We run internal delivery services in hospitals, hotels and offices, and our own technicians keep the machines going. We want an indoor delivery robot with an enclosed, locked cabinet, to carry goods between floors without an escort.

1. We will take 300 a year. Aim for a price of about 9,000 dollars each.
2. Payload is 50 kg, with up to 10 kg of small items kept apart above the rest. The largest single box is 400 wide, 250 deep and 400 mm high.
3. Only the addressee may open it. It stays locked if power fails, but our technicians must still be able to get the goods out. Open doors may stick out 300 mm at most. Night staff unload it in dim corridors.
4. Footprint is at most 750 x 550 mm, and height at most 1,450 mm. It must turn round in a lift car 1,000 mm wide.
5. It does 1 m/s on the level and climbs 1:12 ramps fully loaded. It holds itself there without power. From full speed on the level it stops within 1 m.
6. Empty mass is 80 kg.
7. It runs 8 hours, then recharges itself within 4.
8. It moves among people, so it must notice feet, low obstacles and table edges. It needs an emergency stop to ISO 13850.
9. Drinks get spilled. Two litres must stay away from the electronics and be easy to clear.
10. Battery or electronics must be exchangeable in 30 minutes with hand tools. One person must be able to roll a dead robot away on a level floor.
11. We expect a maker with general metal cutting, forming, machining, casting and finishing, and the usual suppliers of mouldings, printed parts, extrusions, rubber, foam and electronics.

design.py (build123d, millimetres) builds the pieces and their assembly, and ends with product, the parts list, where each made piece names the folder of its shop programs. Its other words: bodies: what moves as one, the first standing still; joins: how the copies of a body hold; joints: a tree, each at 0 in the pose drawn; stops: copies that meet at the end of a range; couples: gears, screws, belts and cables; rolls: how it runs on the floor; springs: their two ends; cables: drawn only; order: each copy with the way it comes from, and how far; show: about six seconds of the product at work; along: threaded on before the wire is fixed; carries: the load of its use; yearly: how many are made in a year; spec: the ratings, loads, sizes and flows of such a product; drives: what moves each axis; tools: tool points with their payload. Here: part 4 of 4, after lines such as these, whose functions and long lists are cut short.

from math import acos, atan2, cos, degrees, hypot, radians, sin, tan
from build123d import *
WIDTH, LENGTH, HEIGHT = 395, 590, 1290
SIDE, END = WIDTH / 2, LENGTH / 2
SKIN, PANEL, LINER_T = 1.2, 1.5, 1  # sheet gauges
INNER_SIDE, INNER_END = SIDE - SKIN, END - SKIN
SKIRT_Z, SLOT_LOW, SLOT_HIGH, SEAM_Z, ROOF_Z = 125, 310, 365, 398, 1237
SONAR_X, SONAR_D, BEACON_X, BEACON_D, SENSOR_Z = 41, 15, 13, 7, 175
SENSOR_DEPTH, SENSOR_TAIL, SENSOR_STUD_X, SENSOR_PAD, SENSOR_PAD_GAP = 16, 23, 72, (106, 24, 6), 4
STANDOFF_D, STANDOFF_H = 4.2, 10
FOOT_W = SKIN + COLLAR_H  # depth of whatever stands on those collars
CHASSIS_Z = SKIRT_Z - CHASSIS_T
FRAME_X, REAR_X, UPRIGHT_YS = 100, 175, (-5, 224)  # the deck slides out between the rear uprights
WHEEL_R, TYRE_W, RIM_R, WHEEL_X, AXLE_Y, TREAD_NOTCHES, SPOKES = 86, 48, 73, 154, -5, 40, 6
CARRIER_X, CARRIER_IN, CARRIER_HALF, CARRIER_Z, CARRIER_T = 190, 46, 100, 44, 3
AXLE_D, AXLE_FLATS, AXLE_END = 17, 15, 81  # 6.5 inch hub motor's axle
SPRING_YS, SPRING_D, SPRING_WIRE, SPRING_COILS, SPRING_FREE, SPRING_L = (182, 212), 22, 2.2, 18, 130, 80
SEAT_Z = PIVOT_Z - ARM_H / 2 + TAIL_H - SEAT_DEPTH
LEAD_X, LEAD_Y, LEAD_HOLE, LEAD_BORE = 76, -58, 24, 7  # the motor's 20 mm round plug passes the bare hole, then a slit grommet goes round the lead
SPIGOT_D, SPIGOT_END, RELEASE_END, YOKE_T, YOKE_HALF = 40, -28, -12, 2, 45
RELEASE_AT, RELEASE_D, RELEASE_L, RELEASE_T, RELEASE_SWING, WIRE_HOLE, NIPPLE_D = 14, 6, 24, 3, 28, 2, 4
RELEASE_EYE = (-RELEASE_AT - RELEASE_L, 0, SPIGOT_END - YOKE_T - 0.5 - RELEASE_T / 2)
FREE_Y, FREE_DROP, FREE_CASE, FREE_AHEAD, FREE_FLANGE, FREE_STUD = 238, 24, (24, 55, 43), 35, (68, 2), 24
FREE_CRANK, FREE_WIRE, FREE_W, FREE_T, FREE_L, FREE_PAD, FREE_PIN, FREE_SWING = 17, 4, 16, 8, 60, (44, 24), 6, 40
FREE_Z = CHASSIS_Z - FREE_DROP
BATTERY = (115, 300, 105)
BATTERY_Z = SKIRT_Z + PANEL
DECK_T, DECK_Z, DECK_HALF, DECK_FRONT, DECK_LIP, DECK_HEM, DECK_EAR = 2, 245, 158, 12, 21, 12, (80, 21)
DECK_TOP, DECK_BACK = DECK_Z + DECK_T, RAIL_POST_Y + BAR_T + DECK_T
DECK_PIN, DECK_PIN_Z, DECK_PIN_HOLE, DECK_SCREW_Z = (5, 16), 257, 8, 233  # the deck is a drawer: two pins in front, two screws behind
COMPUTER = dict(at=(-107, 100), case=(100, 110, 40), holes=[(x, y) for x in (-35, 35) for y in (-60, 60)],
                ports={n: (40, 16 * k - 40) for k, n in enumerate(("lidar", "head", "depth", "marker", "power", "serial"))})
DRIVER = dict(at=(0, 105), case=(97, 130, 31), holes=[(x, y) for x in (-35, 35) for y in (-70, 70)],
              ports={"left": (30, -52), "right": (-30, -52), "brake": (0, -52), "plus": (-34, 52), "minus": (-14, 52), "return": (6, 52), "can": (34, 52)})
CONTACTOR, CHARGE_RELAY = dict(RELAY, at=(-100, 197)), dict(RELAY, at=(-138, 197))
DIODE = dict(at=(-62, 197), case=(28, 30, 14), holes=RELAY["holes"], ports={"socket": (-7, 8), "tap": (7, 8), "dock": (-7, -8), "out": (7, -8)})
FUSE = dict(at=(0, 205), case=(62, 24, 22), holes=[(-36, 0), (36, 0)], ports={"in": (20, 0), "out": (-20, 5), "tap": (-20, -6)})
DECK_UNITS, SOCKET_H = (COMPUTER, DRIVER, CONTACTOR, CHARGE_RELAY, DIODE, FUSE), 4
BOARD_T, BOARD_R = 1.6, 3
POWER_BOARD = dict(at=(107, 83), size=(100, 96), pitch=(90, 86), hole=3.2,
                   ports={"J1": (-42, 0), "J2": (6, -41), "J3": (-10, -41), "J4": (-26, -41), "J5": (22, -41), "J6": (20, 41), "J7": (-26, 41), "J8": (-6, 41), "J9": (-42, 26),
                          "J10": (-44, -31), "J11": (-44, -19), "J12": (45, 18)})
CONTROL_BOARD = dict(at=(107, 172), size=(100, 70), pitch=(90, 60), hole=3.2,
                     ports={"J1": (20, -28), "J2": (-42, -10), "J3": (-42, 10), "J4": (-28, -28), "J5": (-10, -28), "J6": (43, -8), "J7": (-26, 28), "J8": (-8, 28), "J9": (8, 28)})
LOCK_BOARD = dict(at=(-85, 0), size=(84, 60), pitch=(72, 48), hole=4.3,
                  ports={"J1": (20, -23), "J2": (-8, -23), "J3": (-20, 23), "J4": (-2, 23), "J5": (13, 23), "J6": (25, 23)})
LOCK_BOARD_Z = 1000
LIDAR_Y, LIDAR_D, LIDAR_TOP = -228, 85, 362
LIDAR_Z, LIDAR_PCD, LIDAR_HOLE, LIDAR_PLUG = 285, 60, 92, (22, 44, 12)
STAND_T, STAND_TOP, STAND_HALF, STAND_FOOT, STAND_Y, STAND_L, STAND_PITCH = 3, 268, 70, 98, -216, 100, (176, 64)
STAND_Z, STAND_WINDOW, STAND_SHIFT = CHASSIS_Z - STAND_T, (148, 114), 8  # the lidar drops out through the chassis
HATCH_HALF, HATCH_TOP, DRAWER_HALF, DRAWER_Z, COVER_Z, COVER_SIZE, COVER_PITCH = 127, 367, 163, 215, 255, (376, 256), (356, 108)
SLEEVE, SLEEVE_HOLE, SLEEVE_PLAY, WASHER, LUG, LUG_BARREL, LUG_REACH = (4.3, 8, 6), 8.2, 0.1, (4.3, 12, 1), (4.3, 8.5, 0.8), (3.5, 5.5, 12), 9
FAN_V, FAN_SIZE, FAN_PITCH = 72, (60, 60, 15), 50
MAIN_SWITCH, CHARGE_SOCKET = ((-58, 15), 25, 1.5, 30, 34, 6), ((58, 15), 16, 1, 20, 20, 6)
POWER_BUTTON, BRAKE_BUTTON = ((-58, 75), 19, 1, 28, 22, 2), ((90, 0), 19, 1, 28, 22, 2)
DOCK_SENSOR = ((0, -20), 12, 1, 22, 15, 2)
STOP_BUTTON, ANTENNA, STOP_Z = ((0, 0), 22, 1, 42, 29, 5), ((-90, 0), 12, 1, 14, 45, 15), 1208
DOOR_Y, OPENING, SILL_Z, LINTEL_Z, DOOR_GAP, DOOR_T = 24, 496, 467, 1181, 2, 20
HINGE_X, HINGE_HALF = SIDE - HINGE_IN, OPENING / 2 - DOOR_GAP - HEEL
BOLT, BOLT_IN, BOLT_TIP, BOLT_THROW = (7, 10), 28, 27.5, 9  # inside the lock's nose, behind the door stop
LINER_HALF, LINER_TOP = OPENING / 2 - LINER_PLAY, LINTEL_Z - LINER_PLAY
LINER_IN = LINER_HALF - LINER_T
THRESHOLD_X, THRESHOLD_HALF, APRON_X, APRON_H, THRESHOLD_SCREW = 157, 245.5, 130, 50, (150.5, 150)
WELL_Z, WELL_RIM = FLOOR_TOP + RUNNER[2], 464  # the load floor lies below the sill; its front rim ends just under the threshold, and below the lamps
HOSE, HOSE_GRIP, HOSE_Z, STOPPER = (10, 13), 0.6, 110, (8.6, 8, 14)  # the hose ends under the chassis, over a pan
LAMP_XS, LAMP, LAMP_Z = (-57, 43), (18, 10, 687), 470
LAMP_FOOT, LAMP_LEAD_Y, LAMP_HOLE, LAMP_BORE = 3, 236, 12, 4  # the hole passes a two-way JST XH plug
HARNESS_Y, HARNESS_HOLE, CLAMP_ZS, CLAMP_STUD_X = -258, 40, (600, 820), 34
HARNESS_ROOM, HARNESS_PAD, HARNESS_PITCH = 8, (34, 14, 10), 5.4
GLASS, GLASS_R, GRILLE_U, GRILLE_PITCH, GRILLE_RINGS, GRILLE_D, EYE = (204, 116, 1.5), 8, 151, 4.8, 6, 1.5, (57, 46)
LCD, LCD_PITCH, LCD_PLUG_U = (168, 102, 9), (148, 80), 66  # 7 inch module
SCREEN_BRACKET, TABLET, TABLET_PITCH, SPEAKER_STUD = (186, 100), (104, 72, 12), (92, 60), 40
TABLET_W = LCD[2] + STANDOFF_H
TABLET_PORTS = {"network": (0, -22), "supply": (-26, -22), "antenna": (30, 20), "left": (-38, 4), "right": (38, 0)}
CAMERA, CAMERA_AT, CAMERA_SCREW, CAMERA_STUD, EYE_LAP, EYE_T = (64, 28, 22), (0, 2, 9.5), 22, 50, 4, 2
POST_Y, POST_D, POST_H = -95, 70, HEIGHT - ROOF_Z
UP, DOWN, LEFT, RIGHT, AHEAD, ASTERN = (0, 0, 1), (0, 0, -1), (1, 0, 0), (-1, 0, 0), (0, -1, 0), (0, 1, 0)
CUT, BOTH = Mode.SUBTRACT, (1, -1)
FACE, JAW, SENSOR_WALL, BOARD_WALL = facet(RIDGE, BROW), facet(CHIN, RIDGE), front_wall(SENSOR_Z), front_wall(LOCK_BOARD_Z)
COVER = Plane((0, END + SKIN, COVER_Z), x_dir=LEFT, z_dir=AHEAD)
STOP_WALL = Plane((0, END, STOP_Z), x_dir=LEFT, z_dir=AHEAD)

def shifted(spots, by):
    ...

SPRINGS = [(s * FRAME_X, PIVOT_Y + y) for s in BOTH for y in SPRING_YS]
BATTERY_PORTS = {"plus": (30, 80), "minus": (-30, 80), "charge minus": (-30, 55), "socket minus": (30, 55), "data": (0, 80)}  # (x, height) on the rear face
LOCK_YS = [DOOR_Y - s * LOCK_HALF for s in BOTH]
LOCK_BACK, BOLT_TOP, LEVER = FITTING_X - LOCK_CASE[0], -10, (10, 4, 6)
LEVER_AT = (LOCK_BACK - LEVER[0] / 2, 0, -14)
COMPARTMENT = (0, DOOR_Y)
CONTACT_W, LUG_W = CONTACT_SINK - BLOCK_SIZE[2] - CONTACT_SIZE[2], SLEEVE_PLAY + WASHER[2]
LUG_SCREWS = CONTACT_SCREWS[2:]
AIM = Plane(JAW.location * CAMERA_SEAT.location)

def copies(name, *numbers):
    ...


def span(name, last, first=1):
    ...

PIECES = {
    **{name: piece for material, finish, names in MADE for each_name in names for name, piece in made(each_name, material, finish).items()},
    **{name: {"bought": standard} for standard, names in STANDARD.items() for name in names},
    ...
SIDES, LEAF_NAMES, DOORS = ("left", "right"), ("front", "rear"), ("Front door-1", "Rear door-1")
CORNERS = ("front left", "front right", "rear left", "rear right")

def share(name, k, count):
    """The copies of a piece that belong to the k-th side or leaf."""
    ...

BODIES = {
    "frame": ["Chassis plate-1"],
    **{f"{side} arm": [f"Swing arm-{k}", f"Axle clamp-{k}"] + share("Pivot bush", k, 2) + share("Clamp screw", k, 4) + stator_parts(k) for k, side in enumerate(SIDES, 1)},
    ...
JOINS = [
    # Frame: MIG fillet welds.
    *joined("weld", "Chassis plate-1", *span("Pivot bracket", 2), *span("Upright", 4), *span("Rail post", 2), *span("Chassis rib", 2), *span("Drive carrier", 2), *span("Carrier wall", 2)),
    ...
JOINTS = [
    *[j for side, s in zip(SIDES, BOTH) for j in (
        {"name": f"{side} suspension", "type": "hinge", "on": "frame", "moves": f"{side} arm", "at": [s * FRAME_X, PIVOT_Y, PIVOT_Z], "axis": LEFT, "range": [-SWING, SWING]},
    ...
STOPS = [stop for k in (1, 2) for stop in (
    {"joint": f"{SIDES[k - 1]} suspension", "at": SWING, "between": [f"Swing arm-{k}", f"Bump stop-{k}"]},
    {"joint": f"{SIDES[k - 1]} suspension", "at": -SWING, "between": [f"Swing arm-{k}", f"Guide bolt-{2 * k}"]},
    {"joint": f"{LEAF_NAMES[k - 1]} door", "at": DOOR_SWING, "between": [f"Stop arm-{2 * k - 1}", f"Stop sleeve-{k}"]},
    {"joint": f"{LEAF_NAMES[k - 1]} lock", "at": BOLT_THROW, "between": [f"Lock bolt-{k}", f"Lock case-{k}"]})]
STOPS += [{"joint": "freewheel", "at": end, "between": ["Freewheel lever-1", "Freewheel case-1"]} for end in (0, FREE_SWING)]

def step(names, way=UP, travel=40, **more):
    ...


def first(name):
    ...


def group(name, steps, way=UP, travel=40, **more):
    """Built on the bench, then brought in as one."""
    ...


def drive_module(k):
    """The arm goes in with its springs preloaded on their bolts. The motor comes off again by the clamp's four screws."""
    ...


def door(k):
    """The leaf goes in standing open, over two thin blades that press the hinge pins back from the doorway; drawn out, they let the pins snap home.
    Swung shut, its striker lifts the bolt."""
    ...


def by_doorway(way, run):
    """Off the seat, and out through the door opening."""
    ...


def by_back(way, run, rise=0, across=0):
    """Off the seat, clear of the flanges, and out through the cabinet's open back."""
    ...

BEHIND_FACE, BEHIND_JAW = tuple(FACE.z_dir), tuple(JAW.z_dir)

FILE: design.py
# Frame, shell, cabinet, tub and leaves are each powder coated after their last weld, before anything is screwed or stuck to them.
ORDER = [
    first("Chassis plate-1"), step(span("Caster nut", 16) + span("Stand nut", 4) + span("Freewheel stud", 2)), step(span("Pivot bracket", 2), DOWN),  # the eyes are reamed now
    step(span("Drive carrier", 2), DOWN), step(span("Carrier wall", 2), DOWN, 90), step(span("Upright", 2) + span("Rail post", 2)), step(span("Chassis rib", 2), UP, 260),
    step("Spring rail-1", LEFT), step("Spring rail-2", RIGHT), step(span("Deck pin", 2), ASTERN), step(span("Upright", 4, 3)), step(["Cross bar-1", "Rear cross bar-1"]),
    step(span("Bump stop", 2), DOWN, 100), step(span("Bump nut", 2), UP, 270), *drive_module(1), *drive_module(2), step(span("Motor grommet", 2)),
    step(["Freewheel case-1", "Freewheel lever-1"], DOWN), step(span("Freewheel nut", 2), DOWN, 50),
    *[step([f"Caster {part}-{k}" for part in ("plate", "fork", "wheel")], DOWN) for k in (1, 2, 3, 4)],
    # Each fork is swivelled clear, so that its screws and the driver come straight up; here they slip in over it
    *[step(copies("Caster screw", *range(n, 17, 2)), path=[[0, 0, -12.3], [0, 22 * s, 0], [0, 0, -140]]) for n, s in zip((1, 2), BOTH)],
    *group("tray", [first("Battery tray-1"), step(span("Battery stud", 4), UP, 60)], UP, 20), step(span("Battery nut", 4), DOWN), step("Battery-1", ASTERN, 450),
    *[s for k in (1, 2) for s in group(f"strap {k}", [first(f"Battery strap-{k}"), step(share("Battery stud", k + 2, 2)), step(f"Battery pad-{k}", DOWN, 120)], UP, 130)],
    *group("battery stop", [first("Battery stop-1"), step(span("Battery stud", 10, 9))], path=[[0, 0, 15], [0, 150, 0]]),
    step(span("Battery nut", 10, 5), DOWN, 130),
    *group("shell", [
        first("Base shell-1"), step(span("Shell nut", 6)), step(span("Sensor stud", 2), ASTERN),
        *group("slot", [first("Slot floor-1"), step("Slot wall-1"), step("Slot ceiling-1")], UP, 100),
        *group("shell back", [first("Base back-1"), step(copies("Shell nut", 7, 8)), step(span("Cover nut", 6), AHEAD)], ASTERN),
        step(span("Ultrasonic sensor", 2) + ["Infrared sensor-1"], ASTERN),
        *group("sensor clamp", [first("Sensor clamp-1"), step("Sensor pad-1", AHEAD)], ASTERN), step(span("Sensor nut", 2), ASTERN)], UP, 280),
    step(span("Shell screw", 8), DOWN),
    *group("lidar unit", [
        first("Lidar stand-1"), step(span("Levelling spring", 3)),
        *group("lidar", [first("Lidar plate-1"), step(span("Levelling nut", 3)), step("Lidar-1"), step(span("Lidar screw", 4), DOWN)]), step(span("Levelling screw", 3), DOWN, 190),
    ], path=[[0, 0, SLOT_LOW - LIDAR_TOP - 4], [0, STAND_SHIFT, 0], [0, 0, -LIDAR_TOP]]), step(span("Stand screw", 4), DOWN, 130),
    *[s for k in (1, 2) for s in group(f"beam {k}", [first(f"Beam-{k}"), step(share("Rivet nut", k, 4))])], step(span("Beam screw", 4)),
    *group("cabinet", [
        first("Cabinet front-1"), step(span("Harness stud", 4) + span("Board stud", 4), ASTERN), step(span("Speaker stud", 4), BEHIND_FACE), step(span("Camera stud", 2), BEHIND_JAW),
        step(span("Roof stiffener", 2), DOWN, 860), step("Cabinet floor-1", ASTERN),
        *group("door wall", [
            first("Door side-1"), step(span("Back nut", 4), AHEAD),
            *group("door frame", [
                first("Door sill-1"), step(span("Fitting stud", 4), LEFT), step(span("Threshold nut", 2), DOWN, 60), step(span("Stop pad", 2), DOWN, 60), step(span("Door jamb", 2)),
                *group("lintel", [first("Door lintel-1"), step(span("Fitting stud", 12, 5), LEFT), step(span("Stop pad", 4, 3), UP, 60), step("Door stop-1", DOWN)])], RIGHT, 70)], LEFT, 70),
        *group("blind wall", [
            first("Blind side-1"), step(span("Back nut", 8, 5), AHEAD),
            *[s for k in (1, 2) for s in group(f"stiffener {k}", [first(f"Wall stiffener-{k}"), step(share("Liner nut", k, 2), RIGHT)], LEFT)]], RIGHT),
        step("Harness grommet-1", DOWN), step("Touchscreen-1", -FACE.z_dir),
        *group("screen bracket", [first("Screen bracket-1"), step(span("Head standoff", 4), -FACE.z_dir)], **by_back(BEHIND_FACE, 100)),
        *[step(names, **by_back(BEHIND_FACE, 100)) for names in (span("Screen screw", 4), "Head computer-1", span("Head screw", 4))],
        *[step(names, **by_back(BEHIND_FACE, 28, -85, 50 * s)) for k, s in enumerate(BOTH, 1) for names in (f"Speaker-{k}", share("Speaker nut", k, 2))],
        step("Camera window-1", **by_back(BEHIND_JAW, 20)),
        *group("camera", [first("Camera bracket-1"), step("Depth camera-1", -AIM.z_dir), step(span("Camera screw", 2), AIM.z_dir)], **by_back(BEHIND_JAW, 14)),
        step(span("Camera nut", 2), **by_back(BEHIND_JAW, 14)),
        *[s for k in (1, 2) for s in group(f"harness clamp {k}", [first(f"Harness clamp-{k}"), step(f"Harness pad-{k}", AHEAD)], ASTERN, LENGTH + 60)],
        *[step(names, ASTERN, LENGTH + 60) for names in ("Lock board-1", span("Board nut", 4) + span("Harness nut", 4))],
        step("Marker camera-1"), step(span("Post screw", 2), **by_back(DOWN, 40)),
        *group("post", [first("Sensor post-1"), step("Post window-1")], UP, 60), step(span("Post screw", 5, 3), **by_back(DOWN, 40)),
        *[s for k in (1, 2, 3, 4) for s in (step(f"Hinge case-{k}", **by_back(RIGHT, 70, -40 * (k > 2))), step(f"Hinge pin-{k}", UP if k < 3 else DOWN, 50))],
        *[step([f"Lock {part}-{k}" for part in ("case", "bolt", "switch")], **by_back(RIGHT, 70, -40)) for k in (1, 2)],
        step(span("Fitting nut", 12), **by_back(RIGHT, 70, -10)),
    ]), step(span("Floor runner", 2), ASTERN, LENGTH), step(span("Cabinet screw", 8), **by_back(UP, 40)),
    *group("tub", [
        first("Liner-1"), *[s for k in (1, 2, 3, 4) for s in group(f"bracket {k}", [first(f"Shelf bracket-{k}"), step(f"Shelf nut-{k}", DOWN)], AHEAD if k < 3 else ASTERN)],
        step("Liner ceiling-1"), step("Load floor-1", DOWN, 70),
        *[step(names, **by_doorway(way, 30)) for k, way in ((1, ASTERN), (2, DOWN)) for names in (share("Hatch nut", k, 4), f"Liner hatch-{k}", share("Hatch screw", k, 4))],
        *[step(f"Lamp-{k}", LEFT, WIDTH, turn={"at": [x, DOOR_Y + LINER_IN, LAMP_Z + LAMP[2]], "axis": LEFT, "angle": -30}) for k, x in enumerate(LAMP_XS, 1)],
        step(span("Lamp grommet", 2))], **by_back(LEFT, 2)),
    step(span("Liner screw", 4), LEFT, 400), step("Jamb seal-1", **by_doorway(ASTERN, 20)), step("Jamb seal-2", **by_doorway(AHEAD, 20)),
    *group("drain", [first("Drain spout-1"), step("Drain hose-1", DOWN), step("Drain stopper-1")], **by_doorway(UP, SILL_Z - HOSE_Z + 20)),
    step("Shelf-1", **by_doorway(UP, 25)), step(span("Shelf screw", 4), **by_doorway(UP, 25)),
    *group("threshold", [first("Threshold-1"), step("Door seal-1", LEFT)], **by_doorway(UP, APRON_H + 15)), step(span("Threshold screw", 2), **by_doorway(UP, 25)), step("Door seal-2", LEFT),
    *[step(share(name, k, 2), **by_doorway(way, 20)) for k, way in ((1, UP), (2, DOWN)) for name in ("Stop sleeve", "Stop screw")],
    *door(1), *door(2),
    *group("back", [first("Cabinet back-1"), step(["Stop button-1", "Brake release button-1", "Antenna-1"], ASTERN, 60),
                    step(["Panel nut M22-1", "Panel nut M19-2", "Panel nut M12-2"], AHEAD, 60)], ASTERN, 60), step(span("Back screw", 8), ASTERN),
    *group("deck", [
        first("Electronics deck-1"), step(span("Deck nut", 16), DOWN), step(span("Board standoff", 8), DOWN), step(span("Deck grommet", 2), AHEAD),
        step(["Navigation computer-1", "Motor driver-1", "Drive contactor-1", "Charge relay-1", "Charge diode-1", "Main fuse-1", "Power board-1", "Control board-1"]),
        step(span("Unit screw", 16), UP, 50), step(span("Board screw", 8))], ASTERN, 320), step(span("Deck screw", 2), ASTERN, 90),
    *group("cover", [
        first("Service cover-1"), step(span("Block nut", 4), AHEAD),
        *group("contacts", [first("Contact block-1"), step(span("Charging contact", 2), ASTERN), step(span("Contact screw", 4), ASTERN),
                            *[step(names, AHEAD) for names in (span("Contact sleeve", 4), span("Contact washer", 4), span("Cable lug", 2), span("Contact nut", 4))]], ASTERN),
        step(span("Block screw", 4), ASTERN), step("Fan-1", AHEAD), step(span("Fan screw", 4), ASTERN), step(span("Fan nut", 4), AHEAD),
        step(["Main switch-1", "Charging socket-1", "Power button-1", "Docking sensor-1"], ASTERN),
        step(["Panel nut M25-1", "Panel nut M16-1", "Panel nut M19-1", "Panel nut M12-1"], AHEAD)], ASTERN, 60),
    step(span("Cover screw", 6), ASTERN),
]


# ---- Cables
def lead(d, colour, *corners):
    """A cable along straight runs, with bends of 3.5 diameters' radius."""
    points = [Vector(c) for c in corners]
    ways = [(b - a).normalized() for a, b in zip(points, points[1:])]
    through = [(points[0], ways[0])]
    for point, before, after in zip(points[1:], ways, ways[1:]):
        back = 3.5 * d * tan(acos(max(-1, min(1, before.dot(after)))) / 2)
        through += [(point - before * back, before), (point + after * back, after)]
    through.append((points[-1], ways[-1]))
    return {"d": d, "finish": f"{colour} rubber", "through": [["frame", [round(v, 2) for v in p], [round(v, 3) for v in w]] for p, w in through]}


def socket(item, port, z):
    """A socket on the deck, and the point above it at which its cable turns."""
    x, y = shifted([item["ports"][port]], item["at"])[0]
    top = DECK_TOP + item["case"][2] + SOCKET_H if "case" in item else DECK_Z + STANDOFF_H + BOARD_T
    return [(x, y, top), (x, y, z)]


def plug(wall, spot, depth, run):
    """A socket on a wall, and the point behind it at which its cable turns."""
    return [tuple(wall.from_local_coords((*spot, w))) for w in (depth, depth + run)]


def link(d, colour, a, a_port, b, b_port, z):
    return lead(d, colour, *socket(a, a_port, z), *socket(b, b_port, z)[::-1])


RISER_Y = 246  # between the deck and the service cover
TRUNK_LEADS = 6  # side by side through the harness grommet and under its clamps


def from_cover(d, colour, spot, depth, item, port, z, y=RISER_Y):
    x, end, low = plug(COVER, spot, depth, 0)[0]
    return lead(d, colour, (x, end, low), (x, y, low), *([(x, y, z)] if low != z else []), *socket(item, port, z)[::-1])


def battery_post(port, y=RISER_Y):
    x, z = BATTERY_PORTS[port]
    return [(x, BATTERY[1] / 2 + SOCKET_H, BATTERY_Z + z), (x, y, BATTERY_Z + z)]


def from_battery(colour, post, item, port, z, d=5):
    return lead(d, colour, *battery_post(post), (BATTERY_PORTS[post][0], RISER_Y - 4, z), *socket(item, port, z)[::-1])


def from_skirt(u, lane, port, z):
    """Sideways round the lidar's stand, then up and back over the battery."""
    tail, rise = plug(SENSOR_WALL, (u, 0), SENSOR_TAIL, 0)[0], STAND_Y + STAND_L / 2 + 5
    low = SENSOR_Z - 10 * (abs(u) < SONAR_X)
    return lead(3, "grey", tail, (lane, tail[1] + 3, low), (lane, rise, low), (lane, rise, z), (lane, 30, z), *socket(CONTROL_BOARD, port, z)[::-1])


def trunk(item, port, lane, *beyond):
    """Up from the deck, forward under the cabinet's floor, and up inside its front wall."""
    x, z, wall = HARNESS_PITCH * (lane - (TRUNK_LEADS - 1) / 2), SEAM_Z - 17, -INNER_END + 2.7
    return lead(5, "black", *socket(item, port, z), (x, HARNESS_Y, z), (x, HARNESS_Y, SILL_Z), (x, wall, CLAMP_ZS[0] - 50), (x, wall, CLAMP_ZS[1] + 30), *beyond)


def lock_plug(port, run=25):
    return plug(BOARD_WALL, shifted([LOCK_BOARD["ports"][port]], LOCK_BOARD["at"])[0], FOOT_W + BOARD_T, run)


def head_plug(port, run=25):
    return plug(FACE, TABLET_PORTS[port], TABLET_W + TABLET[2], run)


def motor_lead(s, side):
    tail = lead(6, "black", (s * LEAD_X, LEAD_Y, CHASSIS_Z - 4), (s * LEAD_X, LEAD_Y, 320), *socket(DRIVER, side, 320)[::-1])
    tail["through"][:0] = [[f"{side} arm", [s * AXLE_END, AXLE_Y, WHEEL_R], [-s, 0, 0]], [f"{side} arm", [s * (AXLE_END - 22), AXLE_Y - 22, WHEEL_R], list(AHEAD)]]
    return tail


def release_cable(s, side):
    """A Bowden cable from a brake's yoke to the freewheel lever, inside the rear casters' sweep: its sheath, then its wire."""
    x, z, high = s * (WHEEL_X + RELEASE_EYE[2]), WHEEL_R + RELEASE_EYE[0], FREE_Z + FREE_CRANK
    ends = [(s * FREE_WIRE, y, high) for y in (FREE_Y - FREE_AHEAD, FREE_Y)]
    sheath = [[f"{side} arm", [x, AXLE_Y + YOKE_HALF, z], list(ASTERN)], ["frame", [x - 10 * s, AXLE_Y + CARRIER_HALF, z + 6], [-0.4 * s, 0.9, 0.2]], ["frame", list(ends[0]), list(ASTERN)]]
    wire = [[f"{side} brake lever", [x, AXLE_Y, z], list(ASTERN)], *sheath, ["freewheel lever", list(ends[1]), list(ASTERN)]]
    return [{"d": 5, "finish": "black rubber", "through": sheath}, {"d": 1.5, "finish": "stainless steel", "through": wire}]


DUCT_Y, LOFT_Z = -238, STOP_Z  # in front of the liner, and above it
CORD_Y, CORD_Z = END - 12, LINTEL_Z - LEVER_AT[2]
LUG_ENDS, LUG_END = shifted(LUG_SCREWS, (-LUG_REACH, 0)), LUG_W + LUG_BARREL[2]
# Rails
#   25.6 V, 30 A: battery, main fuse, main switch, drive contactor, motor driver (4 mm2); 15 A peak to each hub motor.
#   25.6 V, 4 A: from the contactor's live side to power board J1, behind its own 7.5 A fuse, so the computers stay on after a stop.
#   25.6 V, 0.6 A: both brakes, from power board J10 by the motor driver's brake terminals and two cores of each motor's lead; held at half current.
#   29.2 V, 7 A: the charging contacts through the charge relay, and the charging socket, each to one input of the charge diode; then the 10 A fuse to the battery.
#     No current comes back through the diode, so contacts and socket are dead without a charger, even while the relay is closed.
#   12 V, 3 A (power board U1): navigation computer J2, lidar J3, fan J5.   12 V, 3 A (U2; 4 A peak, for the locks' pulse): head J4, on to the lock board and head computer.
#   5 V, 1 A (U3): control board J6, its two ultrasonic and two infrared sensors.   5 V USB from the navigation computer: both cameras.
#   The minus rail is bonded to the frame at one point: from the motor driver to a deck screw.
# Plugs: two leads on the deck, or two at the lock board, share a JST series and count of ways only if their pins and voltages are the same.
#   Power board: battery VH 3; 12 V VH 2 and XH 2; brakes XA 2, release button XA 3, stop button XA 4, contactor XA 5; charge relay XH 5; charger sense PH 5; link XH 10.
#   Control board: infrared sensors XH 3, ultrasonic XH 4; power button PH 2, CAN PH 3, serial line PH 4.   Lock board: supply VH 2, lamps XH 2, locks XH 4, head computer XH 5.
# Drives and inputs
#   Each hub motor's phases, Hall sensors, encoder and brake: one lead to the motor driver; CAN to control board J2. Starts are ramped at 0.5 m/s2,
#   and on a slope the gyro holds the speed to 0.5 m/s.
#   Stop button: power board J7. One contact tells the control board; the other cuts the contactor's coil (J8) and both brakes' coils at once.
#   The springs apply the brakes whenever their supply is lost. The brake release button (J11), at hand height on the back, lifts them while it is held.
#   Without power the freewheel lever lifts them by its two cables. Before each trip the motors try the brakes, so the robot won't start with that lever down.
#   Charge relay's coil: J9. The voltages at the dock's contacts and at the socket are taken ahead of relay and diode to J12; the relay stays closed only on a live dock,
#   and with either one live the drives stay off. The battery's gauge, current and temperature: CAN to control board J8.
#   The power button (control board J9) wakes both 12 V rails, or puts them to sleep, through the link J1 to J6.
#   Locks with their door switches: lock board J3, J4; the robot moves only with both strikers home. Lamps: J5, J6, switched on the plus side behind a fuse of their own.
#   Without power the locks are released by two cords, which hang behind the cabinet's back and its security screws.
# The leads are tied to the frame, and those of deck, service cover, back and lidar have service loops; neither is drawn
CABLES = [
    from_battery("red", "plus", FUSE, "in", 300), from_battery("black", "minus", DRIVER, "minus", 305),
    from_cover(5, "red", shifted(MAIN_SWITCH[:1], (6, 0))[0], MAIN_SWITCH[3], FUSE, "out", 312),
    from_cover(5, "red", shifted(MAIN_SWITCH[:1], (-6, 0))[0], MAIN_SWITCH[3], CONTACTOR, "in", 318),
    link(5, "red", CONTACTOR, "out", DRIVER, "plus", 320), link(3, "red", CONTACTOR, "tap", POWER_BOARD, "J1", 345), link(3, "black", DRIVER, "return", POWER_BOARD, "J1", 338),
    from_cover(3.5, "red", LUG_ENDS[0], LUG_END, CHARGE_RELAY, "in", 352, 240), link(3.5, "red", CHARGE_RELAY, "out", DIODE, "dock", 330),
    lead(3.5, "black", *plug(COVER, LUG_ENDS[1], LUG_END, 30), *battery_post("charge minus", 200)[::-1]),
    from_cover(3.5, "red", shifted(CHARGE_SOCKET[:1], (0, 3))[0], CHARGE_SOCKET[3], DIODE, "socket", 306, 252), link(3.5, "red", DIODE, "out", FUSE, "tap", 300),
    link(2.5, "yellow", CHARGE_RELAY, "tap", POWER_BOARD, "J12", 361), link(2.5, "yellow", DIODE, "tap", POWER_BOARD, "J12", 324),
    from_battery("grey", "data", CONTROL_BOARD, "J8", 288, 3), link(3, "blue", POWER_BOARD, "J10", DRIVER, "brake", 304),
    lead(3.5, "black", *plug(COVER, shifted(CHARGE_SOCKET[:1], (0, -3))[0], CHARGE_SOCKET[3], 30), *battery_post("socket minus")[::-1]),
    link(3, "blue", POWER_BOARD, "J8", CONTACTOR, "coil", 350), link(3, "blue", POWER_BOARD, "J9", CHARGE_RELAY, "coil", 356),

    lead(2.5, "green", *socket(DRIVER, "return", 296), (FRAME_X, RISER_Y, 296), (FRAME_X, RISER_Y, DECK_SCREW_Z), (FRAME_X, DECK_BACK + 2.75, DECK_SCREW_Z)),
    motor_lead(1, "left"), motor_lead(-1, "right"), *release_cable(1, "left"), *release_cable(-1, "right"),
    link(4, "grey", DRIVER, "can", CONTROL_BOARD, "J2", 302), link(4, "grey", COMPUTER, "serial", CONTROL_BOARD, "J3", 312),
    link(1.5, "grey", POWER_BOARD, "J6", CONTROL_BOARD, "J1", 290), link(4, "black", POWER_BOARD, "J2", COMPUTER, "power", 328),
    *[lead(4, "black", (LIDAR_PLUG[0], LIDAR_Y + LIDAR_PLUG[1], LIDAR_Z + LIDAR_PLUG[2]), (LIDAR_PLUG[0], -140, LIDAR_Z + LIDAR_PLUG[2]), (x, -60, z), (x, 25, z), *socket(item, port, z)[::-1])
      for x, z, item, port in ((50, 310, POWER_BOARD, "J3"), (-20, 334, COMPUTER, "lidar"))],
    from_skirt(-SONAR_X, 82, "J5", 293), from_skirt(SONAR_X, -82, "J4", 299), from_skirt(-BEACON_X, 77, "J6", 303),
    from_cover(3, "grey", DOCK_SENSOR[0], DOCK_SENSOR[3], CONTROL_BOARD, "J7", 295, 255),
    from_cover(3, "grey", POWER_BUTTON[0], POWER_BUTTON[3], CONTROL_BOARD, "J9", COVER_Z + POWER_BUTTON[0][1]),
    from_cover(2.5, "black", (0, FAN_V), SKIN + FAN_SIZE[2], POWER_BOARD, "J5", COVER_Z + FAN_V),
    trunk(COMPUTER, "head", 0, (-14, DUCT_Y, LOCK_BOARD_Z), *head_plug("network", 42)[::-1]),
    trunk(COMPUTER, "depth", 1, (-6, DUCT_Y - 8, 920), (-6, DUCT_Y - 8, 1100), *plug(AIM, (0, 0), CAMERA[2], 16)[::-1]),
    trunk(COMPUTER, "marker", 2, (14, DUCT_Y, 920), (14, DUCT_Y, LOFT_Z), (0, POST_Y, LOFT_Z), (0, POST_Y, ROOF_Z)),
    trunk(POWER_BOARD, "J7", 3, (22, DUCT_Y, 920), (22, DUCT_Y, LOFT_Z), (22, 150, LOFT_Z), *plug(STOP_WALL, STOP_BUTTON[0], STOP_BUTTON[3], 40)[::-1]),
    trunk(POWER_BOARD, "J11", 4, (30, DUCT_Y, 920), (30, DUCT_Y, LOFT_Z), (30, 150, LOFT_Z), *plug(STOP_WALL, BRAKE_BUTTON[0], BRAKE_BUTTON[3], 40)[::-1]),
    trunk(POWER_BOARD, "J4", 5, (40, DUCT_Y - 20, 890), *lock_plug("J1", 30)[::-1]),
    lead(4, "grey", *lock_plug("J2", 45), *head_plug("supply", 36)[::-1]),
    *[lead(3, "black", (HINGE_X + LOCK_BACK, y, LOFT_Z), (x, y, LOFT_Z), (x, DUCT_Y, LOFT_Z), *lock_plug(port, 40)[::-1]) for y, x, port in zip(LOCK_YS, (105, 87), ("J3", "J4"))],
    *[lead(1.5, "red", (HINGE_X + LEVER_AT[0], y, CORD_Z), (x, y + 30, CORD_Z), (x, CORD_Y, CORD_Z), (x, CORD_Y, CORD_Z - 60), (x, DOOR_Y + LINER_HALF, CORD_Z - 60)) for y, x in zip(LOCK_YS, (118, 126))],
    *[lead(3, "white", (x, DOOR_Y + LINER_IN - LAMP[1] + 2, LAMP_Z + LAMP[2]), (x, DOOR_Y + LAMP_LEAD_Y, LINER_TOP - 10), (x, DOOR_Y + LAMP_LEAD_Y, LOFT_Z - 12),
           (lane, DUCT_Y, LOFT_Z - 12), *lock_plug(port, 40)[::-1])
      for x, lane, port in zip(LAMP_XS, (60, 72), ("J6", "J5"))],
    lead(3, "black", *plug(STOP_WALL, ANTENNA[0], ANTENNA[3], 40), (ANTENNA[0][0], DUCT_Y + 20, LOFT_Z), *head_plug("antenna", 16)[::-1]),
    *[lead(2.5, "black", *plug(FACE, (s * GRILLE_U, 0), 26, 20), *head_plug(port, 15)[::-1]) for s, port in ((1, "right"), (-1, "left"))],
    lead(0.5, "orange", *plug(FACE, (LCD_PLUG_U, -14), LCD[2], 20), *plug(FACE, (TABLET[0] / 2 - 6, -14), TABLET_W + BOARD_T, 8.4)[::-1]),
]

product = {
    "name": "Enclosed cabinet delivery robot",
    "yearly": 300,
    "pieces": PIECES,
    "bodies": BODIES,
    "joins": JOINS,
    "joints": JOINTS,
    "stops": STOPS,
    "couples": [{"follows": f"{side} brake release", "drive": "freewheel", "ratio": RELEASE_SWING / FREE_SWING, "cable": True} for side in SIDES],
    "springs": [{"copy": f"Spring-{k}", "from": ["frame", [x, y, SEAT_Z + SPRING_L]], "to": [f"{SIDES[x < 0]} arm", [x, y, SEAT_Z]]} for k, (x, y) in enumerate(SPRINGS, 1)],
    "rolls": {"along": AHEAD, "wheels": [[f"{side} drive", f"Tyre-{k}"] for k, side in enumerate(SIDES, 1)] + [[f"{corner} roll", f"Caster wheel-{k}"] for k, corner in enumerate(CORNERS, 1)]},
    "drives": [*[{"joint": f"{side} drive", "by": [f"Motor stator-{k}", f"Motor rotor-{k}"], "rated": 6, "peak": 12, "speed": 740, "brake": True} for k, side in enumerate(SIDES, 1)],
               *[{"joint": f"{leaf} lock", "by": [f"Lock case-{k}", f"Lock bolt-{k}"], "rated": 10, "peak": 16, "speed": 100} for k, leaf in enumerate(LEAF_NAMES, 1)]],
    "tools": [{"on": "Load floor-1", "at": [*COMPARTMENT, WELL_Z + PANEL], "payload_kg": 50}],
    "carries": [{"on": ["Load floor-1"], "newtons": 345}, {"on": ["Shelf-1"], "newtons": 145}],  # 50 kg in all
    "cables": CABLES,
    "order": ORDER,
    "show": [{"move": {"roll": 600, "rear left swivel": 180, "rear right swivel": -180}, "seconds": 2}, {"light": True, "move": {"front lock": BOLT_THROW, "rear lock": BOLT_THROW}, "seconds": 0.4},
             {"move": {"front door": 105, "rear door": 105}, "seconds": 1.3}, {"move": {"front door": 0, "rear door": 0}, "seconds": 1.3},
             {"move": {"front lock": 0, "rear lock": 0}, "seconds": 0.3},
             {"move": {"roll": 0, "front left swivel": 180, "front right swivel": -180, "rear left swivel": 0, "rear right swivel": 0}, "seconds": 2}],
    "spec": {"size": [None, None, HEIGHT], "grams": 80000, "volts": 25.6, "watts": 79, "run_hours": 8},
}
